**Background**

We run surface services at a polar lunar base and build our own field equipment. We need a crewed lunar rover: an open, two-seat electric truck with a cargo bed and a robot arm. It carries crews and payloads, and works remotely between visits. We will build two a year, counting qualification vehicles. It is a premium product: reliability and mass come before cost.

**Goals**

- Carry two suited crew (400 N each on the Moon) and 800 kg of cargo.
- Reach 20 km/h on level ground, climb 20° fully loaded, and cover 20 km between charges.
- Turn on the spot and drive straight sideways.
- Live through 120 hours of darkness on its own energy.
- Handle 25 kg on the Moon with the arm, 2.4 m from its shoulder.
- Let crew board in pressurised suits, and let one person bring a disabled colleague aboard. Handholds need 50 mm of clearance for a glove.
- Let either occupant, or a person at the bed, stop all motion.

**Constraints**

- Empty mass: 1,500 kg.
- Stowed size: 7.5 m long, 3.6 m wide, 2.6 m high.
- Ground clearance: 280 mm, standing fully loaded.
- Launch and landing: 6 g. The lander holds the rover from below by four M16 release bolts.
- Environment: vacuum, abrasive dust, −170 to +120 °C.
- Cargo bolts down with M8 screws on a 200 mm grid. Arm tools use ISO 9409-1-50-4-M6.
- The maker is a small sheet-metal and machining workshop. Its sheets measure 3,000 × 1,500 mm and its longest bend is 1,250 mm. Dedicated press or casting tools are ruled out.

## Design

**What the loads come to**

1. **Weight.** I allow 1,600 kg for the vehicle, 800 kg for cargo and 500 kg for crew. On the Moon that is 2,900 × 1.62 = 4,700 N, or 1,170 N a wheel. Launch is harder: 1,600 × 6 × 9.81 / 4 = 23.5 kN at each release bolt on average.

2. **Traction.** With an assumed rolling resistance of 0.15 and a 900 mm tyre, a 20° slope asks 4,700 × (sin 20° + 0.15 cos 20°) × 0.45 / 4 = 255 N m a wheel.

**Wheels that turn through ninety degrees**

3. **Four steered wheels.** Skid steering would drag the tyres sideways in every turn, and it still cannot drive sideways. With a 2,900 mm wheelbase and kingpins 1,225 mm from the middle, the spot turn needs atan(1,450/1,225) = 50° of toe-in. Sideways travel needs 90°. Each corner gets 90° in and 55° out.

4. **A motor in each hub.** Drive shafts from the body would have to bend through the same 90°. A 6.6 N m motor with a 40:1 planetary gearbox gives 240 N m rated and 500 N m peak. At 24 km/h the wheel turns at 141 rpm and the motor at 5,660 rpm, inside its 5,700 rpm.

5. **Bearings that spare the gears.** The hub runs on a hollow spindle round the gearbox, on two 120 × 150 mm angular-contact bearings. The gearbox's hexagon slides 1.5 mm each way in the hub cap, with 0.1 mm of play across its flats, so it passes torque but little thrust. The price is that the bearing pair sits 141 mm outboard of the tyre's middle, a couple of 1,170 × 0.141 = 165 N m.

6. **Steering drive.** A locked wheel dragged round its 150 mm offset at a friction of 1 asks 176 N m. A strain-wave unit rated 382 N m covers this, and its output bearing serves as the upper kingpin bearing.

7. **Suspension.** The double wishbones sweep toward the vehicle's middle, because the turned wheel swings to the other side of its kingpin. Travel is 90 mm up and 148 mm down. An 18 N/mm spring compressed by 98 mm gives 1,764 N. Through lever arms of 206 and 350 mm that is 1,040 N at the wheel, which is the sprung share of the load.

**Crew in through the nose**

8. **Front entry.** Side doors would open onto the front fenders, which stand about 500 mm round the axle, where the crew's legs are. The frame therefore has no upper cross beam ahead of the one that carries the seats' front ends. Crew step from the ground to a tread at 280 mm, then to a floor at 428 mm. These are heights at full load; on an empty vehicle both stand about 84 mm higher.

9. **Folding step.** A 400 N person on the tread's front edge makes 400 × 0.445 = 178 N m, more than the step drive's 137 N m. The lowered step therefore rests on two welded stops. A hand-pulled plunger uncouples it if power fails.

10. **Rescue.** A 2.1 m ramp hooks over two cleats on the tail, in line with an electric winch.

**One frame for cargo, batteries and six g**

11. **Welded box tube.** A riveted shell would need many formed parts and fixtures for two vehicles a year. Tubes need one jig. The lower rails are 60 × 80 mm and the upper ones 60 × 60 mm, all with 5 mm walls, which take M5 threads directly. Diagonals rise from the rear tie-downs. I estimate no more than 85 MPa at the welds at 6 g, still to be tested.

12. **Heavy things low.** Each battery string holds five 19.4 kg modules in a 4 mm tray between the rails. Two strings follow the electronics box, and all three lift out through deck hatches.

**An arm that folds across the tail**

13. **Links and drives.** Links of 1,100 and 1,150 mm plus 441 mm of wrist and tool reach 2.69 m. With the wrist bent so that its 191 mm offset adds to the lever, the tool point lies 2.73 m from the shoulder. Even with all 48 kg of moving arm placed there, the shoulder needs (25 + 48) × 1.62 × 2.73 = 323 N m against 688 rated. On the same basis the elbow needs 140 against 382, and wrist pitch 31 against 67.

14. **Launch locks.** A pin holds the folded forearm to the tail, so upper arm and forearm form a triangle and the gears are relieved. A second pin holds the closed solar panel.

**Living through the dark**

15. **Energy.** Three blanketed boxes at about 40 W and twelve joint drivers at about 5 W lose 180 W, an estimate to be tested. Over 120 hours that is 21.6 kWh. One string holds 5 × 24 V × 120 Ah = 14.4 kWh and does not last alone; the two together keep a quarter of their 28.8 kWh in reserve. Modules of 210 Ah would keep more than half, but bring the vehicle to 1,606 kg before its harness.

16. **Fits.** Drive housings, rotor shafts and wheel hubs are titanium grade 2. Its expansion is nearer to bearing steel than aluminium's, so the fits change less. In deep cold the steel still shrinks more than the titanium, and the wheel bearings' outer rings lose their 0.04 mm press in the hubs. Before release the hubs' bores need a tighter press, worked out for −170 °C, or the rings must be bonded in; this is then to be tested.

17. **Stopping.** Two buttons between the seats and two at the bed share a two-channel loop. Each channel opens one of two contactors in series, and spring brakes close. The lock pins and the arm's coupler run on 24 V, which stays on for the computers, so the contactors alone would leave them live. Two relays in series, held by the 48 V that the contactors cut, therefore switch their supply. A spring keeps the coupler locked without current.

**Cables**

- The arm's power and data run through hollow joints.
- Corner leads follow the upper wishbones.
- Leads part at sockets in the box walls, so a battery string comes out without rewiring. The electronics box also has two pairs of heat-pipe lines to radiators on the canopy. They are welded in place and must be cut before it comes out. Their fluid is under pressure, so each pair has a valve on its evaporator, under the box's lid, that empties it first.

**Making**

- Frame: 6061-T6 tube, sawn, drilled and welded.
- Skins, decks and trays: 5052-H32, laser cut and folded. The longest bend is 1,248 mm, on the trays and the footwell. The ramp is two 1,050 mm halves, welded.
- Wishbones, uprights and link plates: 7075-T6, milled from plate; only the kingpin plates are titanium.
- Hubs, spindles and drive housings: turned.
- Fenders and flares: 3 mm polycarbonate, formed over simple tools and trimmed.
- Bought: reducers, motors, brakes, bearings, dampers, spring tyres, cells, sensors and carbon tubes.

**Assembly and service**

1. Weld frame and tail.
2. Lower in the three boxes.
3. Hang the corner units, built on the bench.
4. Fit nose, step, floors and side skins.
5. Add cab frame, canopy and solar panel.
6. Close the hatches, then bolt seats over them.
7. Fit the arm, belly shields, wheels and fenders.

The battery hatch lifts off with the winch on it. Reaching the electronics box means removing the seats first.

**Check**

- Crew and cargo: seats and deck are laid out for 800 N and 1,300 N; load test to follow.
- Speed: met by calculation, 24 km/h. Rolling on the level asks 4,700 × 0.15 × 0.45 / 4 = 79 N m a wheel, of 240 rated.
- 20° slope: to be tested. It asks 6% more than rated torque and half of peak, so motor heat limits the climb. You set no length for the slope; a loaded run in vacuum must show how long the motors can hold it. If that is too short, the hub gearboxes must go from 40:1 to at least 40 × 255/240 = 43:1, which still allows 22 km/h. The soil must also give a grip of tan 20° + 0.15 = 0.51, to be tried on simulant.
- 20 km: 4,700 N × 0.15 × 20 km = 3.9 kWh at the wheels, of 28.8 kWh. To be tested on real soil.
- Spot turn and sideways travel: met, 50° and 90°. The second is the very end of the steering range, so on a sideways course each wheel can be corrected in one direction only.
- 120 hours dark: to be tested.
- Arm: reach met, 2.69 m, and every reducer stays within its rating with 25 kg. Coupler and force sensor are to be load-tested.
- Boarding and rescue: to be tested in suits. The folded arm lies across the ramp's line and must swing clear before a rescue. So that a dead joint cannot block it, the driver parks the arm clear before anyone leaves the cab; this must become a fixed step of the display's parking list, which isn't in the model yet. Roof handrails clear 57.5 mm; corner rails are to be gauged.
- Stop: met as wired. The four buttons cut the 120 V of the wheels and the 48 V of steering, arm, step, panel and winch. With the 48 V, the relays cut the 24 V of the two lock pins and the arm's coupler, and no other drive is left. The tool's camera and force sensor go dark with the coupler. How soon the 48 V fades is to be measured.
- Mass: to be weighed. Chassis 1,001, corners 348, arm 73, panel 22 and step 16 kg add up to an estimated 1,460 kg, which leaves 40 kg for the harness, if the modules' cases lighten in step with their cells. Modules and harness must still be weighed. Cell modules of 210 Ah instead of 120 would add about 340 × 90/210 = 146 kg and miss the limit by 106 kg, before the harness. The price is that the dark needs both strings, 21.6 of 28.8 kWh.
- Stowed size: met, about 6.6 m long, 3.19 m wide over the hub caps and 2.35 m high.
- Clearance: 327 mm under the knuckle screws, less the tyre's deflection. To be measured.
- 6 g: to be tested. Modules of 210 Ah would load the battery trays to an estimated 168 MPa against a yield of 193 MPa, which is too little margin. Those of 120 Ah bring the stress to about 168 × 120/210 = 96 MPa.
- Environment: to be tested. Polycarbonate in the night cold and foam cores in vacuum are my main doubts. If samples crack or swell, fenders and flares must change to aluminium sheet and the cores to vented honeycomb.
- Lander bolts and tool flange: met as interfaces; the bolts' fittings are tested with the 6 g.
- Workshop limits: met narrowly, with a 2,970 mm blank on a 3,000 mm sheet and a 1,248 mm bend.
- Cargo grid: met in part. It covers most of the battery hatch and rear deck, but not the places of the payload sockets and the winch. The hatch's last row stands 400 mm from the rear deck's first, so a payload can bridge the joint; 35 mm further back it would miss the grid. The row between them is left out over a frame beam, the side decks have no grid, and the grid does not continue onto the tail deck. There the stowed ramp covers three of the four rows. Can you accept these gaps?
- Remote work: not shown. Radio, cameras, radars and scanners are aboard; radio range and control software must still be worked out.
- Cost: not costed.

design.py (build123d, millimetres) builds the pieces and their assembly, and ends with product, the parts list, where each made piece names the folder of its shop programs. Part 1 of 7:

FILE: design.py
"""Lunar Dawn: a crewed with four steered hub drives, a folding step, a solar panel and a six-axis arm."""

import math
from contextlib import contextmanager
from types import SimpleNamespace as Sizes

from build123d import *


# The front axle is x = 0, the nose points to -x and the left side to -y. A "w" is a distance from the middle plane.
X, Y, Z = Vector(1, 0, 0), Vector(0, 1, 0), Vector(0, 0, 1)
UP = (Align.CENTER, Align.CENTER, Align.MIN)
DOWN = (Align.CENTER, Align.CENTER, Align.MAX)
HERE = Location()

# Running gear
WHEELBASE, TRACK = 2900, 2750
TYRE_D, TYRE_W = 900, 290
AXLE_Z = TYRE_D / 2
SCRUB = 150  # kingpin to the tyre's middle
KINGPIN_W = TRACK / 2 - SCRUB
STEER_IN, STEER_OUT = 90, 55  # degrees of toe
BUMP, DROOP = 15, 25  # degrees of the wishbones from the height at full load, as drawn: 90 mm up and 148 mm down at the wheel
# With the crew alone it rides 52 mm higher. Fender and tyre clear the body at every steering angle over the whole travel.

# Sheet and screws
SKIN, PANEL, DECK, BELLY = 2, 3, 4, 1.5
PITCH = {3: 0.5, 4: 0.7, 5: 0.8, 6: 1, 8: 1.25, 10: 1.5, 12: 1.75, 16: 2, 20: 2.5}
CLEAR = {3: 3.4, 4: 4.5, 5: 5.5, 6: 6.6, 8: 9, 10: 11, 12: 13.5}
CAP_HEAD = {3: (5.5, 2.5), 4: (7, 3), 5: (8.5, 4), 6: (10, 5), 8: (13, 6), 10: (16, 8), 12: (18, 10)}  # ISO 4762: head, key
BUTTON_HEAD = {4: (7.6, 2.2, 2.5), 5: (9.5, 2.75, 3), 6: (10.5, 3.3, 4), 8: (14, 4.4, 5), 10: (17.5, 5.5, 6)}  # ISO 7380: head, height, key
CLINCH = {5: (6.4, 8.7, 2), 6: (8.7, 11, 4), 8: (10.5, 12.7, 5.5)}  # self-clinching nuts: hole, body, height
M5_NUT, M6_NUT, M8_NUT = (hole for hole, _, _ in CLINCH.values())
BEND_RADIUS = {2: 2, 3: 4, 4: 5, 6: 8}
LEAD_IN = 0.5
DOWEL_PRESS, DOWEL_SLIP = -0.01, 0.02  # reamed holes of a dowel pin, against its size
CLOSE = 0.02  # tolerance on the faces of a tongue and its slot, and on the place of a locating hole
DOWEL, HEAVY_DOWEL, TOOL_DOWEL = (5, 20), (8, 24), (6, 12)


def left(x, w, z):
    return Vector(x, -w, z)


def seat(at, out):
    """Where a screw's head bears: z points out of the work."""
    return Plane(at, z_dir=out).location


def other(seats):
    """The same seats or places on the right side."""
    flip = lambda v: Vector(v.X, -v.Y, v.Z)
    return [Plane(flip(s.position), x_dir=flip(s.x_axis.direction), z_dir=flip(s.z_axis.direction)).location for s in seats]


def both(seats):
    return [*seats, *other(seats)]


def local(place, seats):
    """Seats as a piece at that place sees them."""
    return [place.inverse() * s for s in seats]


def circle_of(diameter, count, z, start=0, flip=False):
    """Seats on a bolt circle."""
    return [Rot(0, 0, start + 360 * k / count) * Pos(diameter / 2, 0, z) * Rot(180 * flip, 0, 0) for k in range(count)]


def lift(plane, x, z):
    """The point of a side plane that lies at x and z."""
    n, o = plane.z_dir, plane.origin
    return Vector(x, o.Y - (n.X * (x - o.X) + n.Z * (z - o.Z)) / n.Y, z)


def through(a, b, c):
    """The side plane through three points; it looks outward."""
    n = (b - a).cross(c - a)
    return Plane(a, z_dir=n if n.Y < 0 else -n)


def member(section, a, b, *cuts):
    """A tube from a to b, cut square or to the faces whose normals are given."""
    return Sizes(section=section, a=a, b=b, cuts=cuts or (None, None))


def lie(m):
    """Where a member lies: its width is level."""
    way = (m.b - m.a).normalized()
    return Plane(m.a, x_dir=Y if abs(way.Z) > 0.999 else Z.cross(way), z_dir=way).location


# Frame: welded box tube
BOX, DEEP_BOX, TUBE_WALL = 60, 80, 5
BOSS_HOLE, BOSS_D, BOSS_L, BOSS_ROOM = 16, 22, 14, 28  # M8 bosses welded into the tubes; they stand as high as the deck, in holes of their own
SQUARE, DEEP = ("box", BOX, BOX, TUBE_WALL), ("box", BOX, DEEP_BOX, TUBE_WALL)
FRAME_FRONT, FRAME_REAR, FRAME_W, SIDE_W = -690, 3580, 700, 1128
RAIL_W, SIDE_RAIL_W, INNER_W = FRAME_W - BOX / 2, SIDE_W - BOX / 2, FRAME_W - BOX
FRAME_Z, FRAME_TOP = 345, 942
FLOOR_Z, DECK_Z = FRAME_Z + DEEP_BOX, FRAME_TOP + DECK
LOW_Z, HIGH_Z = FRAME_Z + DEEP_BOX / 2, FRAME_TOP - BOX / 2
NOSE_X, SEAT_X, CAB_X, MID_X, BED_X, AXLE_BEAM_X, TAIL_X = FRAME_FRONT + BOX / 2, 30, 910, 1555, 2200, 2870, FRAME_REAR - BOX / 2
STATIONS = (SEAT_X, CAB_X, MID_X, BED_X, AXLE_BEAM_X, TAIL_X)
BAYS = [(a + b) / 2 for a, b in zip(STATIONS, STATIONS[1:4])]  # warm box and two battery strings
BEARER_PITCH, BEARER_HOLE_W, FOOTWELL_X = 514, 612, -200  # a tray's spacers stand right beside its walls
TRAY_BEARERS = [x + s * BEARER_PITCH / 2 for x in BAYS for s in (-1, 1)]
BEARERS = [NOSE_X, FOOTWELL_X, *TRAY_BEARERS, AXLE_BEAM_X, TAIL_X]
BEARER_HOLES = [Pos(0, s * BEARER_HOLE_W, DEEP_BOX / 2) for s in (-1, 1)]
SILL_FRONT, SIDE_REAR = 640, 2300
LOWER_RAIL = member(DEEP, left(FRAME_FRONT, RAIL_W, LOW_Z), left(FRAME_REAR, RAIL_W, LOW_Z))
UPPER_RAIL = member(SQUARE, left(FRAME_FRONT, RAIL_W, HIGH_Z), left(FRAME_REAR, RAIL_W, HIGH_Z))
SILL_RAIL = member(DEEP, left(SILL_FRONT, SIDE_RAIL_W, LOW_Z), left(SIDE_REAR, SIDE_RAIL_W, LOW_Z))
SIDE_RAIL = member(SQUARE, left(CAB_X - BOX / 2, SIDE_RAIL_W, HIGH_Z), left(SIDE_REAR, SIDE_RAIL_W, HIGH_Z))
BEARER = member(DEEP, Y * -INNER_W, Y * INNER_W)
BEAM = member(SQUARE, Y * -INNER_W, Y * INNER_W)
POST = member(SQUARE, Z * FLOOR_Z, Z * (FRAME_TOP - BOX))
OUTRIGGER_HALF = (SIDE_W - BOX - FRAME_W) / 2
OUTRIGGER = member(SQUARE, Y * -OUTRIGGER_HALF, Y * OUTRIGGER_HALF)
TAIL_OUTRIGGER = member(SQUARE, Y * -(OUTRIGGER_HALF + BOX / 2), Y * (OUTRIGGER_HALF + BOX / 2))
SIDE_POST_Z = (740, 850)
BRACING, DIAGONAL_SPAN = ("box", 40, 40, 3), (70, 600)  # two diagonals a side rise from the rear tie-down; at 6 g no weld of the frame has over 85 MPa
FRAME_DIAGONAL = member(BRACING, Vector(DIAGONAL_SPAN[0], 0, FLOOR_Z), Vector(DIAGONAL_SPAN[1], 0, FRAME_TOP - BOX), Z, Z)
TIE_DOWN_X, TIE_DOWN_D, TIE_DOWN_H, TIE_DOWN_HOLE, TIE_DOWN_L = (SEAT_X, FRAME_FRONT + FRAME_REAR - SEAT_X), 56, 12, 25, 28  # lander fittings under the rails, in line with a post
TIE_DOWNS = [seat(left(x, RAIL_W, FRAME_Z), -Z) for x in TIE_DOWN_X]

# Tail
TAIL_RISE, TAIL_L, TAIL_ROOT_Z = 4, 1310, 912
TAIL = Pos(FRAME_REAR, 0, TAIL_ROOT_Z) * Rot(0, -TAIL_RISE, 0)  # the top of its tubes
TAIL_UP = TAIL.z_axis.direction
on_tail = lambda x, y, z: (TAIL * Pos(x, y, z)).position
TAIL_CHORD = member(SQUARE, Vector(FRAME_REAR, 0, TAIL_ROOT_Z - BOX / 2), on_tail(TAIL_L, 0, -BOX / 2), X, None)
TAIL_STRUT = member(SQUARE, Vector(FRAME_REAR, 0, 555), Vector(4480, 0, 860), X, None)
TAIL_BEAM = member(SQUARE, Y * -(SIDE_W - BOX), Y * (SIDE_W - BOX))
TAIL_BEAM_X = (400, 1020, TAIL_L - BOX / 2)
# A tie and a diagonal on each side lead the tail's weight past the outriggers to the main rails
TAIL_TIE, TAIL_DIAGONAL = (member(BRACING, left(FRAME_REAR, RAIL_W, z), on_tail(x - BOX / 2, 1.5 * BOX + 4 - SIDE_W, -BOX / 2), X, TAIL.x_axis.direction)
                           for z, x in zip((FRAME_TOP - BOX - 24, FLOOR_Z + 30), TAIL_BEAM_X))
GUSSET = [(4100, 942), (4875, 996), (4875, 958), (4100, 700), (4100, 756), (4225, 798), (4245, 822), (4222, 840), (4100, 820)]
TAIL_DECK_SCREWS = [TAIL * Pos(x, y, DECK) for x in TAIL_BEAM_X for y in (-860, -260, 260, 860)]
GRID, GRID_CLEAR = 200, 140  # M8 nuts for payload bolts in the decks, and the room left round a socket

# Cab side: plane A tapers toward the nose, C widens to the shoulder, D runs along the bed
BELT_Z, BAND_Z, BAND_IN, SHELF_W, WELL_Z, BED_WELL_Z = 1370, 1280, 85, 70, 1160, 1140
SIDE_A = through(left(-700, 905, 0), left(300, 1005, 0), left(300, 1005, 1000))
BAND, SHELF_EDGE = SIDE_A.offset(-BAND_IN), SIDE_A.offset(-BAND_IN - SHELF_W)
SEAM_TOP, SEAM_FOOT, NOSE_TIP, NOSE_KNEE, NOSE_FOOT = lift(SIDE_A, -716, 1145), lift(SIDE_A, -490, 887), (-812, 1045), (-686, 790), (-686, 830, 610)
CREASE_FOOT, CREASE_TOP = lift(SIDE_A, 445, 935), lift(SIDE_A, 325, BAND_Z)
BELT_FRONT, BELT_REAR = -455, 300
SHOULDER_TOP, SHOULDER_Z, SHOULDER_LOW_Z = left(1000, 1110, 2018), 2018, 1520
SIDE_C = through(CREASE_FOOT, CREASE_TOP, SHOULDER_TOP)
SHOULDER_FOOT = lift(SIDE_C, 1140, SHOULDER_LOW_Z)
SIDE_D = through(SHOULDER_TOP, SHOULDER_FOOT, SHOULDER_TOP + X)
SEAM_HIGH, SEAM_LOW, SEAM_GAP = (620, 1690), (765, 1205), 8
SHOULDER_REAR = [(2110, SHOULDER_LOW_Z), (2300, 1785), (2130, 1995), (2080, SHOULDER_Z)]
POST_COVER = [(2170, DECK_Z), (2318, DECK_Z), (2318, 1400), (2300, 1770), (2114, 1512)]
ARCH_R, ARCH_RISE = 604, 60  # arches and flares are centred over the axle, so that a steered fender passes under them at full bump
ARCH_Z = AXLE_Z + ARCH_RISE
SIDE_RIB, SIDE_RIB_X, REAR_RIB_X, SIDE_RIB_Z = (18, 4), (-660, 365), (390, 655), 1130
SIDE_RIB_AT = Plane(lift(SIDE_A, sum(SIDE_RIB_X) / 2, SIDE_RIB_Z), x_dir=lift(SIDE_A, 1, 0) - lift(SIDE_A, 0, 0), z_dir=SIDE_A.z_dir).location
REAR_RIB_AT = Plane(lift(SIDE_C, sum(REAR_RIB_X) / 2, SIDE_RIB_Z), x_dir=lift(SIDE_C, 1, 0) - lift(SIDE_C, 0, 0), z_dir=SIDE_C.z_dir).location
SIDE_LIP, SIDE_LIP_ANGLE = 30, 55  # the folded edge that rises behind the crew
STAY_SCREWS = [seat(lift(SIDE_A, x, 1205), SIDE_A.z_dir) for x in (-380, 200)]
STAY_NUTS = [s * Pos(0, 0, -BAND_IN - SHELF_W - PANEL) * Rot(180, 0, 0) for s in STAY_SCREWS]
SEAM_STRAP = Plane(lift(SIDE_C, 696, 1448), x_dir=lift(SIDE_C, *SEAM_HIGH) - lift(SIDE_C, *SEAM_LOW), z_dir=SIDE_C.z_dir).location
COVER_STRAP = Plane(lift(SIDE_D, 2206, 1648), x_dir=lift(SIDE_D, *SHOULDER_REAR[1]) - lift(SIDE_D, *SHOULDER_REAR[0]), z_dir=SIDE_D.z_dir).location
STRAP_L, STRAP_W, STRAP_T = 240, 70, 5
STRAP_HOLES = [Pos(a, b, 0) for a in (-100, 100) for b in (-22, 22)]
STRAP_SCREWS = [strap * hole for strap in (SEAM_STRAP, COVER_STRAP) for hole in STRAP_HOLES]

# Cab frame and canopy
ROOF_W, ROOF_Z, ROOF_FRONT, ROOF_REAR, ROOF_BOX_W, ROOF_BOX_H = 985, 2030, 270, 2130, 100, 80
ROOF_LOW, ROOF_TOP = ROOF_Z - ROOF_BOX_H / 2, ROOF_Z + ROOF_BOX_H / 2
ROOF_RAIL = member(("box", ROOF_BOX_W, ROOF_BOX_H, TUBE_WALL), left(ROOF_FRONT, ROOF_W, ROOF_Z), left(ROOF_REAR, ROOF_W, ROOF_Z))
ROOF_BEAM = member(SQUARE, Y * -(ROOF_W - ROOF_BOX_W / 2), Y * (ROOF_W - ROOF_BOX_W / 2))
ROOF_BEAM_X = (750, 1400, 2060)
FOOT_T, FOOT_L, FOOT_W, FOOT_BOLTS, PILLAR_WAY = 8, 130, 170, (-68, 68), 24
PILLAR = member(("tube", 90, 90, 3), Vector(CAB_X, 0, DECK_Z + FOOT_T), Vector(1000, 0, ROOF_LOW), Z, Z)
REAR_PILLAR = member(("tube", 90, 90, 3), Vector(BED_X, 0, DECK_Z + FOOT_T), Vector(1990, 0, ROOF_LOW), Z, Z)
on_shelf = lambda x, z: lift(SIDE_A.offset(-BAND_IN - SHELF_W / 2), x, z)
SHOE_L, SHOE_W, SHOE_X = 220, 60, (-335, 180)
SHOES = [Plane(on_shelf(x, BELT_Z), x_dir=on_shelf(1, 0) - on_shelf(0, 0), z_dir=Z).location for x in SHOE_X]
SHOE_HOLES = [Pos(x, 0, FOOT_T) for x in (-96, 96)]
SHOE_SCREWS = [shoe * hole for shoe in SHOES for hole in SHOE_HOLES]
RAIL_TUBE, RAIL_GAP, NODE_W, NODE_H = ("tube", 35, 35, 2), 80, 100, 150
RAIL_WAY = left(ROOF_FRONT - FOOT_T, ROOF_W, ROOF_Z) - on_shelf(SHOE_X[0], BELT_Z + FOOT_T)
RAIL_FEET = [on_shelf(SHOE_X[0] + s * RAIL_GAP / 2, BELT_Z + FOOT_T) for s in (-1, 1)]
FRONT_RAILS = [member(RAIL_TUBE, a, a + RAIL_WAY * ((ROOF_FRONT - FOOT_T - a.X) / RAIL_WAY.X), Z, X) for a in RAIL_FEET]
RAIL_PLATE = through(*RAIL_FEET, RAIL_FEET[0] + RAIL_WAY)
RAIL_PLATE = Plane(sum(RAIL_FEET, Vector()) / 2 + RAIL_WAY * 0.66, x_dir=RAIL_WAY, z_dir=RAIL_PLATE.z_dir).offset(RAIL_TUBE[1] / 2).location
RAIL_PLATE_L, RAIL_PLATE_W = 130, 110
RAIL_PAD, RAIL_PAD_AT = (100, 44, STRAP_T), RAIL_PLATE * Pos(120, Plane(RAIL_PLATE).to_local_coords(RAIL_FEET[0]).Y, 0)  # on the outer tube
BRACE = member(("tube", 50, 50, 2), on_shelf(SHOE_X[1], BELT_Z + FOOT_T), left(800, ROOF_W, ROOF_LOW), Z, Z)
CANOPY_Z, FACING, CANOPY_CORE = 2165, 1, 20
CANOPY_TOP = CANOPY_Z + CANOPY_CORE + 2 * FACING
CANOPY = [(250, 2), (250, 925), (415, 1005), (905, 1100), (1930, 1100), (2175, 950), (2175, 2)]
CANOPY_POST_X, CANOPY_POST_W, POST_SPIGOT = (380, 520, 1130, 1560, 1990), 955, 14
CANOPY_SCREWS = [seat(left(x, CANOPY_POST_W, CANOPY_TOP), Z) for x in CANOPY_POST_X]
RIDGE_W = 35
RIDGE_SCREWS = [seat(left(x, RIDGE_W, CANOPY_TOP), Z) for x in ROOF_BEAM_X]
SHOULDER_SCREWS = [seat(left(x, 1015, ROOF_TOP + SKIN), Z) for x in (1090, 1400, 1710, 2020)]
LAMP = (56, 44, 36)
ROOF_LAMPS = [Plane((ROOF_BEAM_X[0], y, ROOF_Z - BOX / 2), x_dir=Y, z_dir=-Z).location for y in (-700, -400, 400, 700)]
RAIL_LAMP = RAIL_PLATE * Pos(0, 0, STRAP_T)
HANDRAIL_D, HANDRAIL_GAP, HANDRAIL_LUG_T, HANDRAIL_X = 25, 57.5, 12, ((270, 630), (680, 870))  # the gap takes a pressurised glove
HANDRAIL_W, HANDRAIL_END = ROOF_W + ROOF_BOX_W / 2 + HANDRAIL_GAP + HANDRAIL_D / 2, 16
HANDRAIL, SHORT_HANDRAIL = (member(("tube", HANDRAIL_D, HANDRAIL_D, 2), left(a, HANDRAIL_W, ROOF_LOW), left(b, HANDRAIL_W, ROOF_LOW)) for a, b in HANDRAIL_X)

# Body side, sill and flares
SIDE_FRONT, SIDE_NOSE, SIDE_LOW_Z = 868, (640, 1020), 395
BED_WALL = [(FRAME_REAR, FRAME_TOP), (3345, 1030), (3290, 1150), (3285, 1215), (3262, 1250), (2372, 1240), (2328, 1212), (2328, FRAME_TOP)]
WINDOW = [(995, 518), (1065, 755), (1938, 755), (1815, 518)]
SOCKET_X, SOCKET_Z, SOCKET_PITCH, SOCKET, SOCKET_T, SOCKET_HOLES = 1460, 636, 255, 225, 25, 190
SOCKET_BORE, SOCKET_LAND, SOCKET_ROOM, INDEX_R, INDEX_PIN = 32, 12, 40, 26, (6, 8)  # takes the ball-lock probe of a payload or of the arm
RECESS_W = SIDE_W - BOX  # the face of the recess's back
SIDE_SOCKETS = [Plane(left(SOCKET_X + k * SOCKET_PITCH, RECESS_W, SOCKET_Z), x_dir=X, z_dir=-Y).location for k in (-1, 0, 1)]
DECK_SOCKETS = [Pos(x, y, DECK_Z) for x in (1755, 3170) for y in (-300, 300)]  # the arm reaches the rear pair, the crew load the front pair
SOCKET_SCREWS = [Pos(s * SOCKET_HOLES / 2, s * SOCKET_HOLES / 2, SOCKET_T - 8) for s in (-1, 1)]
MARKER_D = 14
MARKERS = [seat(left(SOCKET_X + k * SOCKET_PITCH, RECESS_W, SOCKET_Z), -Y) for k in (-1.5, -0.5, 0.5, 1.5)]
SILL_Z, SILL_KNEE_Z, POD_W, POD_L, POD_X, SILL_STEP_W = 515, 445, 1230, 380, (785, 2130), 1185
POD_T = DECK  # a boot may land on its top
SILL_STEP_X, SILL_STEP_L = sum(POD_X) / 2, POD_X[1] - POD_X[0] - POD_L - 4 * SKIN
POD_HOLES = [seat(left(x, SIDE_RAIL_W, FRAME_Z - POD_T), -Z) for x in (-100, 100)]
SILL_STEP_HOLES = [seat(left(x, SIDE_RAIL_W, FRAME_Z - PANEL), -Z) for x in (-400, 0, 400)]
SILL_SCREWS = [*(Pos(x, 0, 0) * s for x in POD_X for s in POD_HOLES), *(Pos(SILL_STEP_X, 0, 0) * s for s in SILL_STEP_HOLES)]
SHELL = 3
SHELL_PLAY, SHELL_SEAT = 0.1, SHELL + 0.12  # room for the scatter of a formed wall, under it and under its screws
FRONT_FLARE = Sizes(base=FRAME_W + SHELL_PLAY, low=395, radius=15, section=[(644, 0), (606, 0), (584, 452), (570, 478)])  # (radius, height over the base)
REAR_FLARE = Sizes(base=SIDE_W + PANEL + SHELL_PLAY, low=SILL_Z + 2, section=[(678, 0), (650, 0), (598, 48), (570, 60)])
on_arch = lambda x, r, z: x + math.copysign(math.sqrt(r * r - max(z - ARCH_Z, 0) ** 2), r)
FRONT_FLARE_SCREWS = [seat(left(on_arch(0, s * 626, z), FRONT_FLARE.base + SHELL_SEAT, z), -Y) for z in (408, HIGH_Z, 1100) for s in (-1, 1)]
REAR_FLARE_SCREWS = [seat(left(on_arch(WHEELBASE, s * 665, z), REAR_FLARE.base + SHELL_SEAT, z), -Y) for z in (790, 960, 1085) for s in (-1, 1)]
SIDE_SCREWS = [seat(left(x, SIDE_W + PANEL, z), -Y) for x in (1000, 1350, 1700, 2050) for z in (410, HIGH_Z)]
SIDE_SCREWS += [seat(left(x, SIDE_W + PANEL, z), -Y) for x in (CAB_X, BED_X, TAIL_X) for z in SIDE_POST_Z]
BED_WALL_SCREWS = [seat(left(x, SIDE_W + PANEL, 1202), -Y) for x in (2460, 2840, 3220)]
RECESS_SCREWS = [seat(left(x, RECESS_W - PANEL, z), Y) for x in (1000, 1550, 2110) for z in (410, HIGH_Z)]

# Decks and floor
SIDE_DECK_FRONT, MID_DECK_REAR, HATCH_W = CAB_X - FOOT_L / 2 - 5, 2320, 662  # the hatches lift out over warm box and batteries
WELL_FRONT, WELL_REAR, BED_WELL = -640, 540, (2400, 3280)
FRONT_WELL_SCREWS = [seat(left(x, FRAME_W - 20, FRAME_TOP + PANEL), Z) for x in (-580, -220, 140, 490)]
REAR_WELL_SCREWS = [seat(left(x, RAIL_W - 6, DECK_Z + PANEL), Z) for x in (2450, 2840, 3230)]
CAB_HATCH_SCREWS, BATTERY_HATCH_SCREWS = ([seat(left(x, HATCH_W - 11, DECK_Z), Z) for x in xs] for xs in ((90, 400, 830), (980, 1350, 1750, 2120)))
SIDE_DECK_SCREWS, REAR_DECK_SCREWS = [seat(left(x, FRAME_W - 18, DECK_Z), Z) for x in (1100, 1550, 2000)], [seat(left(3480, RAIL_W, DECK_Z), Z)]
CLEAT_H, CLEAT_STEM, CLEAT_HEAD = 30, 20, (34, 8)
EDGE_RAIL = member(("rect", 10, 20, 0), left(1000, SIDE_W - 5, DECK_Z + 10), left(2150, SIDE_W - 5, DECK_Z + 10))
HATCH_SEAM = CAB_X + 10
PIPE_WAY = Pos(left(1030, 900, DECK_Z))
BATTERY_GRID, REAR_GRID, TAIL_GRID = (1220, 2100, 600), (2420, 3450, 600), (150, 800, 1000)  # the first two are in step across their joint
CLEATS = [left(1105 + 240 * k, SIDE_RAIL_W, DECK_Z) for k in range(5)]
CLEAT_SCREWS = [seat(p + Z * CLEAT_H, Z) for p in CLEATS]
FOOT_SCREWS = [seat(left(x, ROOF_W + w, DECK_Z + FOOT_T), Z) for x in (CAB_X, BED_X) for w in FOOT_BOLTS]
COVER_SCREWS = [seat(left(x, SIDE_RAIL_W, DECK_Z + SKIN), Z) for x in (2205, 2280)]
BELLY_L, BELLY_X = 2130, (FRAME_FRONT + 1066, FRAME_REAR - 1066)
BELLY_HOLES = [seat(left(x, RAIL_W, FRAME_Z - BELLY), -Z) for x in (-1000, -500, 0, 500, 1000)]
BELLY_SCREWS = [Pos(x, 0, 0) * s for x in BELLY_X for s in BELLY_HOLES]
LINER_SCREWS = [seat(left(x, INNER_W - SKIN, z), Y) for x in (-560, -80) for z in (HIGH_Z, HIGH_Z - 500)]
FLOOR_SCREWS = [seat(left(x, BEARER_HOLE_W, FLOOR_Z + PANEL), Z) for x in (NOSE_X, FOOTWELL_X)]
KICK_SCREWS = [seat(Vector(SEAT_X - BOX / 2 - PANEL, y, HIGH_Z), -X) for y in (-500, 0, 500)]

# Nose and folding step
ENTRY_W = 488
CHEEK = [(-700, 770, 1040), (-835, 790, 1040), (FRAME_FRONT - PANEL, 790, 790), (FRAME_FRONT - PANEL, 825, 610), (-718, 815, 460)]  # its outer edge
CHEEK_SCREWS = [seat(Vector(FRAME_FRONT - PANEL, -RAIL_W, z), -X) for z in (626, 774)]
NOSE_POINT = left(NOSE_TIP[0], CHEEK[1][1] + 10, NOSE_TIP[1])
UPPER_NOSE = through(SEAM_TOP, SEAM_FOOT, NOSE_POINT)  # the cab side's two facets behind the cheek, and the crease between them
NOSE_CREASE = lift(UPPER_NOSE, *NOSE_KNEE), lift(UPPER_NOSE, -530, 835)
LOWER_NOSE = through(*NOSE_CREASE, left(*NOSE_FOOT))
FLARE_TAB, FLARE_TAB_R, FLARE_TAB_ANGLES = (36, 14, 3), 632, (-78, -73, -68, -63)
on_nose = lambda angle: lift(LOWER_NOSE, FLARE_TAB_R * math.sin(math.radians(angle)), ARCH_Z + FLARE_TAB_R * math.cos(math.radians(angle)))
FLARE_TABS = [Plane(on_nose(a), x_dir=on_nose(a + 1) - on_nose(a - 1), z_dir=LOWER_NOSE.z_dir).location for a in FLARE_TAB_ANGLES]
RADAR = Plane(left(FRAME_FRONT - PANEL, 630, 700), x_dir=Y, z_dir=-X).location
RADAR_BOX = (210, 130, 24)
SCANNER, SCANNER_BOX = Pos(left(-760, 720, CHEEK[0][2])) * Rot(0, 0, 90), (50, 50, 120)
GRAB_D, GRAB_BEND, GRAB_W, GRAB_OFF = 30, 90, 880, 50  # the corner rails stand ahead of the cheeks' edges and outboard of them, with 57 mm for a glove
GRAB_BRACKET_T, GRAB_NOTCH = 12, (24, 74)  # two brackets reach each rail from the frame, round the cheek and through a notch in the cab side
GRAB_BRACKETS = [Sizes(run=0, z=843, root=(108, 162), inner=(56, 798), outer=(84, 826)), Sizes(run=2, z=568, root=(62, 95), inner=(56, 830), outer=(90, 848))]  # inner and outer: (behind the rail, w); root: its two ends, both behind the rail
STEP_PIVOT, STEP_RANGE, STEP_SIDE = Vector(-790, 0, 470), 95, 6
STEP_STOP_D, STEP_STOP_L, STEP_STOP_Z = 16, 25, 412  # the heels of the lowered step bear on these
STEP_SKIN = [(-1038, 920), (-1124, 876), (-1122, 829), (-987, 628), (-947, 570), (-880, 526)]
STEP_BACK = [(-735, 620), (-735, 785), (-890, 972)]
STEP_TREAD = [(-1235, 235), (-1235, 280), (-978, 280), (-978, 240)]  # as lowered: it lies level, with both flanges down
stowed = lambda x, z: STEP_PIVOT + (Vector(x, 0, z) - STEP_PIVOT).rotate(Axis.Y, STEP_RANGE)
# The step turns on a journal of the drive's arm, and an index plunger couples the two: with its knob pulled, the step is lowered by hand
STEP_ARM_T, STEP_ARM_END, STEP_ARM_L, STEP_ARM_LEAN, STEP_FLOAT = 12, 22, 340, 6, 0.5
STEP_JOURNAL, STEP_FLANGE, STEP_PLAY = 84, (96, 4), 0.2
PLUNGER_THREAD, PLUNGER_PITCH, PLUNGER_L, PLUNGER_PIN, PLUNGER_STEM, PLUNGER_TRAVEL, PLUNGER_HEX, PLUNGER_KNOB = 20, 1.5, 33, 12, 7, 12, (22, 10), (33, 32)
STEP_ARM_W = ENTRY_W - STEP_SIDE - STEP_FLOAT - STEP_ARM_T
STEP_ARM = Plane(STEP_PIVOT - Y * STEP_ARM_W, x_dir=X, z_dir=-Y).location * Rot(0, 0, 90 + STEP_ARM_LEAN)
STEP_PIN = STEP_ARM * Pos(STEP_ARM_L, 0, STEP_ARM_T)
STEP_PAD, STEP_PAD_INSET = (52, 40, 3), 24
LIGHT = (886, 34, 22)
step_point = lambda k: Vector(STEP_SKIN[k][0], 0, STEP_SKIN[k][1])
step_facet = lambda k, down: Plane(step_point(k) + (way := (step_point(k + 1) - step_point(k)).normalized()) * down, x_dir=Y, z_dir=Y.cross(way)).location * Rot(0, 0, 180)
LIGHT_BAR, NOSE_GUARD = step_facet(1, 24), step_facet(2, 0)  # the lamp's facet is nearly upright: its beam meets level ground 20 m ahead
GUARD_SPAN = (8, 232)  # down the undercut facet
GUARD_SCREWS = [NOSE_GUARD * Pos(x, y, SKIN) for x in (-450, 0, 450) for y in (-32, -212)]
STEP_PADS = [Plane((a + b) / 2 + (b - a).normalized().cross(Y) * STEP_PAD_INSET - Y * ENTRY_W, x_dir=b - a, z_dir=-Y).location for a, b in ((step_point(k), step_point(k + 1)) for k in (3, 4))]
SIDE_GUARD = [(-1117, 829), (-1119, 872), (-1040, 914), (-990, 925), (-856, 692), (-986, 634)]
SIDE_GUARD_SLOT = ((-1020, 895), (-890, 705), 26)
SIDE_GUARD_SCREWS = [seat(left(x, ENTRY_W + SKIN, z), -Y) for x, z in ((-1095, 850), (-975, 675))]

# Drives: a reducer sits on one face of a link plate and the motor on the other. Its seat is z = 0 and its output looks up
LINK_T, ROOT_T, OUT_SCREWS, IN_THREADS, TAIL_SCREWS = 15, 25, 12, 6, 3
JOURNAL, SHAFT_BORE, CABLE_TUBE, CABLE_TUBE_WALL = 25, 21, 19, 1.5
TAIL_BEARING, TAIL_BALL = (JOURNAL, 37, 7, 28.8), 3.5  # 6805: bore, outside, width, inner ring
WAVE_WASHER = (36.6, 31, 1.7)  # outside, bore, height as fitted: it keeps 60 N on the tail bearing's outer ring, which slides in its seat
WEB, SPIGOT, COVER_WALL, BOND, SLIP, AIR_GAP = 12, 10, 2.5, 0.05, 0.04, 0.6
BEARING_GRIP, PRESS, RING_BORE = 0.02, 0.06, JOURNAL + 0.06  # interference of bearing seats and of bushes; bore of what is bonded on the journal
BEARING_PLAY = 0.02  # tail and kingpin bearings are tight on one ring only; the other has this play
PORT_D, PORT_Z, WRIST_PORT, TUBE_SEAL = 15, 9, 120, (27, 4)
BOARD_T, CARD_T, BOARD_GAP, DRIVER_D, DRIVER_BORE = 1.6, 2.4, 10, 84, 20.5
MOTOR_RING, OUTPUT_RING, RING_GAP, LEAD_HOLE = (45, 5), (34, 4), 1.4, 7  # multipole rings: outside, thickness; their fields die away within 3 mm, and each has its own chip 0.5 mm off
FLATS = 23.4  # the brake disc is driven by two flats; the reducer alone locates the rotor shaft along its axis
JOINT_TAIL = Sizes(cover=95, brake=84, disc=46, brake_l=18, pcd=60, m=3, length=60, floor=6, lead_room=8)  # 24 mm over the board for its plugs and their wires
WHEEL_TAIL = Sizes(cover=130, brake=103, disc=68, brake_l=24, pcd=90, m=4, length=47, floor=3, lead_room=3)


def drive_size(screws=12, extra=0, tail=JOINT_TAIL, **given):
    """A drive's sizes, with the levels of its stator, web, brake and cover."""
    s = Sizes(screws=screws, extra=extra, tail=tail, **given)
    s.stack_z = s.low - 6 - s.stack
    s.heel_z = s.low - s.in_screw + {3: 4, 4: 5, 5: 7}[s.in_m]  # where the rotor shaft's screws bear
    s.web_z = min(s.stack_z - s.wind - 1.5, s.heel_z - s.in_m - tail.lead_room)
    s.back_z = s.web_z - WEB
    s.brake_z = s.back_z - tail.brake_l
    s.board_z = s.brake_z - BOARD_GAP
    s.end_z = s.back_z - tail.length
    s.port_z = s.end_z + tail.floor + PORT_Z
    s.thread_l = s.screw - s.ft - LINK_T - extra + 4 * PITCH[s.m] + 1
    return s


HEAVY = drive_size(name="Heavy", ratio=160, rated=688, peak=1534, od=214, ft=17, pcd=195, m=8, screw=45, pilot=168, body=168, depth=49, out_z=37, low=-58, bore=60, collar=76,
                   out_d=146, out_pcd=112, out_m=8, in_d=84, in_pcd=72, in_m=5, in_screw=40, motor=150, stack=25, wind=7.5, gap_d=116, rotor=98, rim=3)
LARGE = drive_size(name="Large", ratio=160, rated=382, peak=841, od=175, ft=14, pcd=158, m=6, screw=40, pilot=140, body=140, depth=40, out_z=30, low=-48, bore=46, collar=60,
                   out_d=118, out_pcd=88, out_m=6, in_d=64, in_pcd=55, in_m=4, in_screw=40, motor=115, stack=25, wind=7.5, gap_d=87, rotor=72, rim=2.8)
MEDIUM = drive_size(name="Medium", ratio=160, rated=137, peak=372, od=147, ft=11, pcd=132, m=5, screw=35, pilot=115, body=115, depth=32.5, out_z=25, low=-39.5, bore=36, collar=49,
                    out_d=97, out_pcd=72, out_m=5, in_d=54, in_pcd=45, in_m=4, in_screw=30, motor=100, stack=15, wind=6, gap_d=76, rotor=62, rim=2.5)
SMALL = drive_size(name="Small", ratio=160, rated=67, peak=176, od=115, ft=9, pcd=102, m=4, screw=30, pilot=90, body=90, depth=27.5, out_z=21, low=-33.5, bore=29, collar=40,
                   out_d=76, out_pcd=57, out_m=4, in_d=42, in_pcd=35.5, in_m=3, in_screw=25, motor=85, stack=13, wind=5.5, gap_d=63, rotor=51, rim=2.2)
HUB = drive_size(name="Hub", ratio=40, rated=240, peak=500, od=170, ft=10, pcd=150, m=8, screw=45, screws=8, extra=8, pilot=120, body=104, depth=19, out_z=92, low=-24, bore=21,
                 out_d=70, in_d=64, in_pcd=52, in_m=5, in_screw=55, motor=115, stack=40, wind=7.5, gap_d=87, rotor=72, rim=2.8, tail=WHEEL_TAIL)

# Wheel: z runs outward from the tyre's middle
HUB_SEAT, HUB_Z, HUB_FLANGE, CAP_FLANGE, LAND_Z, CAP_WALL_Z, CAP_Z = 80, 108, 138, 154, 164, 190, 205
WHEEL_BEARING, WHEEL_BEARING_Z, SEAL_LAND, SEAL_T = (120, 150, 16, 134.5), (118, 148), 126, 8  # 71824 angular contact
NUT_D, NUT_T, NUT_SLOT, HEX_FLOAT = 145, 20, (12, 5), 1.5  # ISO 2982 KML 24; the gearbox's hexagon floats so far each way in the cap
BEARING_SPACER = (130, WHEEL_BEARING[0] + 0.1, 3)  # outside, bore, length: the nut bears through it on the inner ring alone
SPACER_Z = WHEEL_BEARING_Z[1] + WHEEL_BEARING[2]
NUT_Z = SPACER_Z + BEARING_SPACER[2]
SPINDLE_END = NUT_Z + NUT_T + 2
# The wheel screws are tightened to 30 kN. A hard washer spreads this on the disc, and a conical one keeps 27 kN of it from noon to night
WHEEL_SCREW_L, WHEEL_WASHER, CONICAL_WASHER = 35, (37, 3), (29, 3)  # outside and thickness: ISO 7093-1, and DIN 6796 as tightened flat
WASHER_STACK = WHEEL_WASHER[1] + CONICAL_WASHER[1]
RIM_SCREW_FLANGE = (17.8, 1.5)  # ISO 7380-2
CAP_D, CAP_BORE, LAND_D, STUD_PCD, STUDS, DRIVE_HEX, CAP_BOSS = 235, 215, 330, 300, 6, 41, (56, 6)
DISC_D, DISC_T, CONE_R, BEAD_Z, BEAD_T, RIM_T = 620, 4, (172, 246), 130, 6, 10
RIM_PCD, INNER_PCD, RIM_BOLTS, RIM_PHASE, BARREL_R, OUTER_RING_R = 528, 592, 12, 15, 279, 249
BARREL_Z = (-BEAD_Z - BEAD_T, BEAD_Z - RIM_T)
SECTORS, SECTOR = 4, 86  # bead clamps and bump frame go in through the bead in sectors
BUMP_R, BUMP_W, BUMP_T = 380, 80, 10
HAND_HOLE, HAND_HOLE_Z = (170, 90), -65  # one at each sector, to hold it while its screws are started; they also let dust out
BUMP_SCREWS = [Rot(0, 0, a) * seat((BARREL_R - PANEL - 0.05, 0, 0), -X) for a in (-30, 30)]
QUARTERS = [Rot(0, 0, 45 + 360 * k / SECTORS) for k in range(SECTORS)]
TYRE_SHOULDER = 70
FENDER = [(508, 0), (484, 0), (473, 210), (468, 226), (465, 262), (451, 288)]
FENDER_LOW, FENDER_SCREW_R, FENDER_SCREW_ANGLES = -80, 498, (-48, -24, 0, 24, 48)
FENDER_HALF = 489  # its flange is trimmed to pass the frame at full lock over the whole spring travel

# Suspension: x runs toward the vehicle's middle and y inward from the kingpin
PIN_D, BUSH_D, EYE, LUG_GAP, FORK, ARM_T = 16, 22, 44, 48, 80, 32
BUSH_L, FLOATING_BUSH_L, PIVOT_SEAL_D = LUG_GAP - 0.4, EYE + 1, 30  # one bush locates a wishbone; the other floats 1.5 mm each way, for the scatter of the welded towers
OUTER_PIVOT, INNER_PIVOT, LOWER_Z, UPPER_Z = 125, 475, 385, 600
TOWER_X, TOWER_TOP, DAMPER_X, DAMPER_Y, DAMPER_Z, DAMPER_TOP = (50, 260), 905, 123, 275, 440, 922  # spring and collar pass the tower by 6.5 mm, and the upper wishbone by 5 at full droop
CHANNEL, CLEVIS_L = ("channel", 60, 80, 6), 50
TOWER = member(CHANNEL, Z * FRAME_Z, Z * TOWER_TOP)
TOWER_RIBS, TOWER_RIB_L, TOWER_RIB_SNIP = (-37, 32), 68, 4  # the locating tower is closed by a rib under and over each pivot, just clear of the wishbone's swing
DAMPER_MOUNT = member(CHANNEL, Z * (FRAME_TOP - BOX), Z * FRAME_TOP)
CLEVIS = member(("channel", 60, 60, 6), Y * -CLEVIS_L / 2, Y * CLEVIS_L / 2)
CLEVIS_HOLES = (-13, 13)
WISHBONE = [(72, 440), (72, 493), (28, 493), (28, 226), (-40, 171), (-40, 107), (-24, 107), (-24, 164), (24, 164), (24, 107), (40, 107), (40, 152), (95, 170), (181, 278), (282, 455), (282, 493), (238, 493), (238, 430)]
UPPER_CROTCH, LOWER_CROTCH = [(158, 280), (96, 220), (60, 220), (60, 410)], [(160, 320), (60, 320), (60, 410)]
STEER_Z, SPINE_Y, SPINE_Z, SPINE_SCREWS = 545, (102, 148), (340, 622), (-11, 11)
DADO, WING_W, WING_SCREWS = 10, 96, (-36, -12, 12, 36)  # both plates are housed in the upright and dowelled; the steering plate has the wide tongue
WING = [(EYE / 2, 450), (WING_W / 2, STEER_Z - 35), (WING_W / 2, STEER_Z + 15), (EYE / 2, STEER_Z + 22)]
FOOT_PLATE_Z, LOWER_ARM_Z, UPPER_ARM_Z = 352, 335, STEER_Z + LARGE.out_z
KINGPIN_BEARING = (25, 47, 12, 32)  # 6005
KINGPIN_STUD, KINGPIN_FLOAT = 20, 0.5  # the steering reducer carries the weight; the kingpin slides in its bearing
KINGPIN_SEAL = (58, 50)
KNUCKLE_W, KNUCKLE_SCREWS, STAY_T, STAY_W, STAY_HOLES = 140, (-56, 0, 56), 6, 120, ((-30, -85), (30, -85))
STAY_WAY_Z = 660
STAY_WAY = seat((0, 0, STAY_WAY_Z), -Y)
KNUCKLE_Y = -SCRUB - HUB_SEAT + LINK_T / 2
DAMPER_L = math.hypot(INNER_PIVOT - DAMPER_Y, DAMPER_TOP - DAMPER_Z)
SPRING_WIRE, SPRING_D, SPRING_COILS, SPRING_L, SPRING_FREE, SPRING_Z = 10, 73, 20, 350, 448, 95
PISTON_Z, PISTON_L, COLLAR_THREAD = 190, 20, 52


def damper_length(angle):
    eye = Vector(DAMPER_Y - INNER_PIVOT, DAMPER_Z - LOWER_Z).rotate(Axis.Z, -angle)
    return (eye - Vector(0, DAMPER_TOP - LOWER_Z)).length


STROKE = [damper_length(a) - DAMPER_L for a in (BUMP, -DROOP)]

# Arm, as stowed across the tail
TURRET_AT, TURRET_Z, ARM_HEADING = (1160, -1015), 1208, 120
UPPER_ARM, FOREARM, SHOULDER_DROP, ELBOW_FOLD, WRIST_RISE = 1100, 1150, 16, 167, 22
SHOULDER_SEAT, SHOULDER_RISE, WRIST_SEAT, WRIST_RISE_Z, WRIST_FOOT_T, ELBOW_HUB = 102, 115, 48, 110, 12, 58  # the wrist's offsets let the tool case pass the pitch drive and the forearm
WRIST_W, WRIST_SCREWS = 84, (-32, 32)
ARM_TUBE, ARM_WALL, PLUG_FLANGE, PLUG_L, PLUG_FLOOR, PLUG_SCREWS, TONGUE_W = 90, 3, 30, 80, 34, (-26, 0, 26), 76
PLUG_WAY, PLUG_SLOT, PLUG_WALL, TUBE_SCREW_Z = 24, 22, 5, (55, 88)  # a link plate's tongue is housed in its plug; six screws back the bond in the tube
TUBE_SCREWS = [Rot(0, 0, 30 + 120 * k + 60 * row) * seat((ARM_TUBE / 2, 0, z), X) for row, z in enumerate(TUBE_SCREW_Z) for k in range(3)]
SHOULDER_DOWELS, WRIST_DOWELS = (-38, 38), (-12, 12)
TONGUES = dict(shoulder=125, elbow=115, forearm=90, wrist=100)
PEDESTAL = TAIL * Pos(*TURRET_AT, DECK)
COLUMN_FOOT = (PEDESTAL * Pos(0, 0, FOOT_T)).position
COLUMN_RING, COLUMN_RING_T, COLUMN_PCD = 250, 12, 228
COLUMN = member(("tube", 200, 200, 4), COLUMN_FOOT, Vector(COLUMN_FOOT.X, COLUMN_FOOT.Y, TURRET_Z - LINK_T - COLUMN_RING_T), TAIL_UP, None)
PEDESTAL_SCREWS = [TAIL * Pos(x, y, DECK + FOOT_T) for x in TAIL_BEAM_X[1:] for y in (-1045, -950)]
TURRET = Pos(COLUMN_FOOT.X, COLUMN_FOOT.Y, TURRET_Z) * Rot(0, 0, ARM_HEADING)
MAST, MAST_BOX = Pos(-170, 20, LINK_T) * Rot(0, 0, 90 - ARM_HEADING), (130, 36, 210)
TOOL_FLANGE_D, TOOL_FLANGE_T, SENSOR_PCD, SENSOR_D, SENSOR_L, TOOL_PCD, TOOL_PILOT = 95, 10, 80, 63, 80, 50, 31.5  # ISO 9409-1-50-4-M6
PILOT_DEPTH, TOOL_WAY = 6, 24
TOOL_PIN, SENSOR_PIN = Pos(TOOL_PCD / 2, 0, 0), Rot(0, 0, 45) * Pos(SENSOR_PCD / 2, 0, 0)
TOOL_CASE, TOOL_L, TOOL_END, LATCH_BOX, CAMERA_BOX = 200, 230, 6, (76, 76, 40), (80, 70, 60)
TOOL_TUBE = member(("box", TOOL_CASE, TOOL_CASE, 3), Vector(), Z * TOOL_L)
CAMERA = Plane((-TOOL_CASE / 2, 0, TOOL_L - 30), x_dir=Y, z_dir=-X).location  # its lens stands past the case's face and sees the probe
LENS = (30, 14)
PROBE_L, BALL_Z, BALL_D = 24, 15, 6
# The launch lock pins the stowed forearm to the tail, so that upper arm and forearm stand as a triangle and the gears carry nothing
PULLER_THREAD, LOCK_ON_FOREARM, LOCK_DROP, LOCK_PIN, LOCK_STROKE, LOCK_TONGUE, LOCK_JAW, LOCK_COLLAR_T, LOCK_BOLTS = 20, 835, 76, 10, 52, 30, 14, 25, (-110, 110)
PULLER_END = LOCK_TONGUE / 2 + LOCK_JAW + LOCK_STROKE + 42
SHOULDER_AT = TURRET * Pos(0, 0, LARGE.out_z) * Plane((0, -SHOULDER_SEAT, LINK_T + SHOULDER_RISE), x_dir=-Z, z_dir=-Y).location
FOREARM_AT = SHOULDER_AT * Rot(0, 0, 90 - SHOULDER_DROP) * Pos(UPPER_ARM, 0, HEAVY.out_z + (ROOT_T + LINK_T) / 2) * Rot(0, 0, -ELBOW_FOLD) * Pos(0, 0, LARGE.out_z + ELBOW_HUB)
LOCK_COLLAR = FOREARM_AT * Plane((LOCK_ON_FOREARM, 0, ROOT_T / 2), x_dir=Z, z_dir=X).location
LOCK_AXIS = LOCK_COLLAR * seat((0, -LOCK_DROP, 0), -X)
LOCK_BASE = TAIL * Pos(TAIL_BEAM_X[2], round((TAIL.inverse() * LOCK_AXIS).position.Y), DECK)
LOCK_SCREWS = [LOCK_BASE * Pos(0, y, FOOT_T) for y in LOCK_BOLTS]
LOCK_WAY = Pos(1120, -800, DECK)
TAIL_CLEATS = [TAIL * Pos(TAIL_BEAM_X[2], y, DECK) for y in (-150, 150)]  # the rescue ramp hooks over them

# Solar panel and the idle hinges
SOLAR_RISE, SOLAR_X, SOLAR_W, SOLAR_OPEN, SOLAR_DROP, SOLAR_CORE = 92, 600, 450, 17.5, 45, 15
SOLAR_AXIS = Vector(SOLAR_X, 0, CANOPY_TOP + SOLAR_RISE)
SOLAR = Pos(SOLAR_AXIS) * Rot(0, -SOLAR_OPEN, 0)
SOLAR_T = SOLAR_CORE + 2 * FACING
SOLAR_PANEL = [(95, 800), (355, 1000), (1100, 1000), (1180, 925)]
LAMINATE, LAMINATE_X, LAMINATE_Y = (620, 560, 1), 770, (-640, 0, 640)
SOLAR_ARM_Y, SOLAR_ARM_L, SOLAR_ARM_SCREWS = (-SOLAR_W - MEDIUM.out_z - LINK_T / 2, SOLAR_W - 25), 370, (130, 240, 350)
SOLAR_FOOT_SCREWS = [seat(left(SOLAR_X + x, SOLAR_W - LINK_T / 2, CANOPY_Z), -Z) for x in (-45, 45)]
# Closed, the wing's tongue rests in a fork on the canopy, and a pin puller locks it there for launch, landing and rough ground
WING_LOCK_X, WING_PIN_Z, WING_TONGUE, WING_SLOT, WING_TONGUE_SCREWS = 1215, 34, 20, 4, (1110, 1155)  # the slot leaves room for the wing's length to change with its heat
WING_FORK, WING_FORK_AT = (70, 112, LINK_T), Pos(SOLAR_X + WING_LOCK_X, 0, CANOPY_TOP)
WING_FORK_SCREWS = [seat(left(SOLAR_X + WING_LOCK_X, 44, CANOPY_Z), -Z)]
WING_PIN = WING_FORK_AT * seat((0, 0, WING_PIN_Z), Y)
CANOPY_HOLES = CANOPY_SCREWS + RIDGE_SCREWS + SOLAR_FOOT_SCREWS + WING_FORK_SCREWS
WING_HOLES = [(x, y) for x in SOLAR_ARM_SCREWS for y in SOLAR_ARM_Y] + [(x, 0) for x in WING_TONGUE_SCREWS]
HINGE_BUSH_L, HINGE_PIN_L = 19.6, 20
STEP_SEAT_W = STEP_ARM_W - MEDIUM.out_z
STEP_IDLE_W = ENTRY_W - STEP_SIDE - HINGE_PIN_L / 2
STEP_BRACKET_Z = (365, 405)
STEP_BRACKET_SCREWS = [seat(Vector(FRAME_FRONT + TUBE_WALL, y, z), X) for y in (LINK_T / 2 - STEP_SEAT_W, STEP_IDLE_W) for z in STEP_BRACKET_Z]
RADIATOR = ((900, 2040), (60, 820))  # by day the solar panel stands upright to the low polar sun and opens the sky to them
ANTENNA = seat(left(2080, 820, CANOPY_TOP), Z)

# Cab and bed fittings
UNIT_FOOT, UNIT_EAR = 5, 20

SEAT_RAIL_T, SEAT_RAIL_Y, SEAT_RAIL_X = 25, 240, (SEAT_X, CAB_X - 13)  # seats and belts are bolted to rails, and these to two cross beams
SEAT_W, SEATS = 540, [Pos(0, y, DECK_Z + SEAT_RAIL_T) for y in (-360, 360)]
SEAT_RAIL = member(("rect", 40, SEAT_RAIL_T, 0), Vector(SEAT_RAIL_X[0] - 16, 0, -SEAT_RAIL_T / 2), Vector(SEAT_RAIL_X[1] + 16, 0, -SEAT_RAIL_T / 2))
SEAT_RAILS = [at * Pos(0, s * SEAT_RAIL_Y, 0) for at in SEATS for s in (-1, 1)]
SEAT_BOSSES = [[rail * Pos(x, 0, -SEAT_RAIL_T) for rail in SEAT_RAILS] for x in SEAT_RAIL_X]
SEAT = [(62, 0), (105, 0), (95, 75), (430, 45), (480, 0), (780, 0), (850, 620)]
SEAT_GUSSET = [(500, 0), (780, 0), (815, 310), (720, 320)]
SEAT_HOLES = [Pos(x, s * SEAT_RAIL_Y, PANEL) for x in (80, 740) for s in (-1, 1)]
BELT_X, BELT_LEAN, BELT_RISE, BELT_W = 525, 36, 370, 50  # it leans forward from the hips over the suit's thighs
BELT_HOLES = [Pos(BELT_X, s * SEAT_RAIL_Y, 2 * PANEL) for s in (-1, 1)]
CONSOLE_W, CONSOLE_Z, CONSOLE_X = 150, 1200, (110, 450)
CONSOLE_SCREWS = [Pos(x, y, DECK_Z + PANEL) for x in (CONSOLE_X[0] - 25, CONSOLE_X[1] + 25) for y in (-50, 50)]
JOYSTICK, JOYSTICK_BOX = Pos(200, 0, CONSOLE_Z) * Rot(0, 0, 90), (80, 80, 40)
STOP_HOLE, STOP_BODY, CAB_STOPS = 22.3, 47, [Pos(x, y, CONSOLE_Z) for x, y in ((330, -35), (400, 35))]
BED_STOP = Pos(left(3150, 1000, BED_WELL_Z + PANEL))
DISPLAY, DISPLAY_X, DISPLAY_W, DISPLAY_Z = (36, 200, 310), -480, 607, 1430
DISPLAY_SCREWS = [seat(left(DISPLAY_X - DISPLAY[0] / 2 - DECK, DISPLAY_W + 60, z), -X) for z in (1300, 1350)]
DISPLAY_FOOT_SCREWS = [seat(left(x, FRAME_W - PANEL - DECK, z), Y) for x in (-525, -560) for z in (975, 1085)]
WINCH, WINCH_BOX = Pos(1030, 0, DECK_Z) * Rot(0, 0, 90), (300, 120, 130)
RAMP_X, RAMP_L, RAMP_W, RAMP_H = 310, 2100, 560, 50  # rescue ramp, stowed across the tail; hooked on the tail's end it lies at 28 degrees, in line with the winch
HOOK_W, HOOK_LAP, HOOK_REACH, HOOK_LIP, HOOK_ANGLE = 500, 60, 90, 80, 32  # its lip then lies flat on the deck
KEYHOLE_AT, KEYHOLE_SLIDE = 45, 40  # the lip drops over both cleats and is pushed sideways under their heads, so that no push along the ramp frees it
RAMP = TAIL * Pos(RAMP_X, 0, DECK)
RAMP_SCREWS = [TAIL * Pos(TAIL_GRID[0] + GRID, s * 4.5 * GRID, DECK + SKIN) for s in (-1, 1)]

# Battery strings and warm box
TRAY_L, TRAY_W, TRAY_H, TRAY_EAR, TRAY_LIFT, BLANKET = 556, 1176, 250, 42, 22, 10
TRAY_Z, STRING_Z = (FLOOR_Z + TRAY_LIFT + t for t in (PANEL, DECK))  # a string's 97 kg lie in 4 mm sheet, which has 16 MPa per g at its spacers
TRAY_GUSSET = (624, 40)  # the walls run on over the ears, past the bolts: half length, and height at the end
TRAY_BOLTS = [Pos(x * BEARER_PITCH / 2, y * BEARER_HOLE_W, SKIN) for x in (-1, 1) for y in (-1, 1)]
LID_SCREWS = [Pos(0, y * BEARER_HOLE_W, SKIN) for y in (-1, 1)]
MODULE, MODULE_PITCH, POLE, POLE_H = (490, 192, 150), 196, (200, 55), 12
MODULES = [Pos(0, -480 + k * MODULE_PITCH, 0) for k in range(5)]
BUSBAR_W = 30
CONTACTOR, FUSE = (Pos(-180, 480, 0), (70, 60, 75)), (Pos(-50, 480, 0), (90, 36, 40))
BOARDS = {"Battery monitor": (120, 80), "Wheel inverter": (150, 110), "Vehicle computer": (120, 90), "Power distributor": (190, 130), "Joint fuse board": (220, 100), "House fuse board": (220, 100)}
BOARD_INSET, PLUG_H, MOTOR_PLUG_H = 6, 10, 16.5
polar = lambda r, angle: (r * math.cos(math.radians(angle)), r * math.sin(math.radians(angle)))
CORNER_NAMES = [f"{end} {side}" for end in ("front", "rear") for side in ("left", "right")]
JOINT_BRANCHES = {**{f"{name} steering": 10 for name in CORNER_NAMES}, "step": 5, "solar panel": 5, "arm": 10, "winch": 10}  # amperes of their fuses
HOUSE_BRANCHES = {"perception computer": 10, "computer 1": 2, "computer 2": 2, "inertial unit 1": 2, "inertial unit 2": 2, "radio": 2, "light bar": 4, "launch lock": 2,
                  **{f"{side} {name}": 2 for side in ("left", "right") for name in ("rail lamp", "roof lamps", "markers")}, "tool": 2, "camera mast": 2,
                  "panel lock": 2, "joint heaters": 5, "box heater 1": 2, "box heater 2": 2}


def branch_plugs(branches):
    """A fuse board's plugs: the branches in two rows, and the supply's studs between them."""
    row = len(branches) // 2
    return {"plus": (-92, 14), "minus": (-92, -14), "bus": (98, 0), **{name: ((k % row - (row - 1) / 2) * 176 / row, 40 if k < row else -40) for k, name in enumerate(branches)}}


PLUGS = {
    "Joint driver": {"bus in": polar(33, 20), "bus out": polar(33, 44), "motor": polar(32, -54), "brake": polar(35, 185)},
    "Joint fuse board": {**branch_plugs(JOINT_BRANCHES), "heaters": (98, -22)},
    "House fuse board": branch_plugs(HOUSE_BRANCHES),
    "Wheel inverter": {"supply": (-50, 47), "motor": (10, 46), "brake": (66, -16), "bus": (40, -48), "resolver": (-25, -48)},
    "Battery monitor": {"supply": (-42, -33), "taps": (-15, -33), "probes": (15, -33), "contactor": (50, 14), "heater": (50, -14), "bus": (10, 33)},
    "Vehicle computer": {"supply": (-42, -38), "joint": (53, -20), "can": (53, 2), "crew": (53, 24), "link": (15, 38)},
    "Power distributor": {"plus 1": (-20, -56), "plus 2": (-5, -56), "minus 1": (14, -56), "minus 2": (29, -56), "house converter": (88, -12), "solar regulator": (88, -30), "stop loop": (-88, 0), "bus": (-48, -58),
                          "strings": (55, -57), "contactor 1": (-88, 22), "contactor 2": (-88, 42),
                          **{name: (28 * (k - 2) + 16, 58) for k, name in enumerate(("wheel 1", "wheel 2", "wheel 3", "wheel 4", "joint bus converter"))}},
}
MONITOR = Pos(150, 480, BOARD_GAP)
WARM_BOARDS = [("Wheel inverter", Pos(x, y, BOARD_GAP)) for x in (-170, 170) for y in (-500, 500)]
WARM_BOARDS += [("Vehicle computer", Pos(-170, y, BOARD_GAP)) for y in (-330, 330)] + [("Power distributor", Pos(170, 0, BOARD_GAP))]
WARM_BOARDS += [(name, Pos(-38, y, BOARD_GAP) * Rot(0, 0, turn)) for name, y, turn in (("Joint fuse board", -258, 90), ("House fuse board", 258, -90))]
BOX_LIFT = 65  # boards and units come in from a tray's open end, over the inverters' capacitors and under the sockets
HEAT_BLOCK, HEAT_BLOCK_AT, GAP_PAD = (84, 40), Pos(10, 14, -BOARD_GAP), 2  # under each inverter's transistors
SPREADER, SPREADER_X = (30, 1120, 8), (-170, 170)  # two flat heat pipes under the floor pass all units and cross both evaporators
WARM_UNITS = {"Joint bus converter": (Pos(150, -300, 0), (190, 120, 50)), "House converter": (Pos(150, 300, 0), (190, 120, 50)), "Solar regulator": (Pos(150, -150, 0), (150, 100, 45)),
              "Radio": (Pos(150, 160, 0), (150, 100, 40)), "Perception computer": (Pos(-150, 0, 0), (190, 180, 70))}
INERTIAL, INERTIAL_BOX = [Pos(-170, y, 0) for y in (-190, 190)], (90, 80, 60)
HEATER, HEATERS = (120, 100, 2), [Plane((PANEL - TRAY_L / 2, y, 130), x_dir=Y, z_dir=X).location for y in (-165, 165)]  # on the warm box's front wall
DRIVE_CONTACTORS, EVAPORATORS, EVAPORATOR = [Pos(15, y, 0) * Rot(0, 0, 90) for y in (-62, 62)], [Pos(0, y, 0) for y in (-410, 410)], (370, 50, 30)
WARM_BOX = [*((name, *v) for name, v in WARM_UNITS.items()), *(("Inertial unit", at, INERTIAL_BOX) for at in INERTIAL), *(("Contactor", at, CONTACTOR[1]) for at in DRIVE_CONTACTORS), *(("Evaporator", at, EVAPORATOR) for at in EVAPORATORS)]
CABLE_HOLE, TRAY_WAY, TRAY_WAY_Z, TRAY_WAYS = 30, 50, 150, (-500, -330, 0, 330, 500)
SOCKET_FLANGE, SOCKET_NOSE, SOCKET_BACK, PLUG_END = (58, 4), (44, 13), 16, 34  # every lead is parted at a bulkhead socket in its box's wall, and each corner's once more on the frame
PIPE_PORTS = [seat((TRAY_L / 2, at.position.Y, TRAY_WAY_Z), X) for at in EVAPORATORS]
CORNER_SOCKET, SOCKET_PLATE = (195, 635), (130, 80)
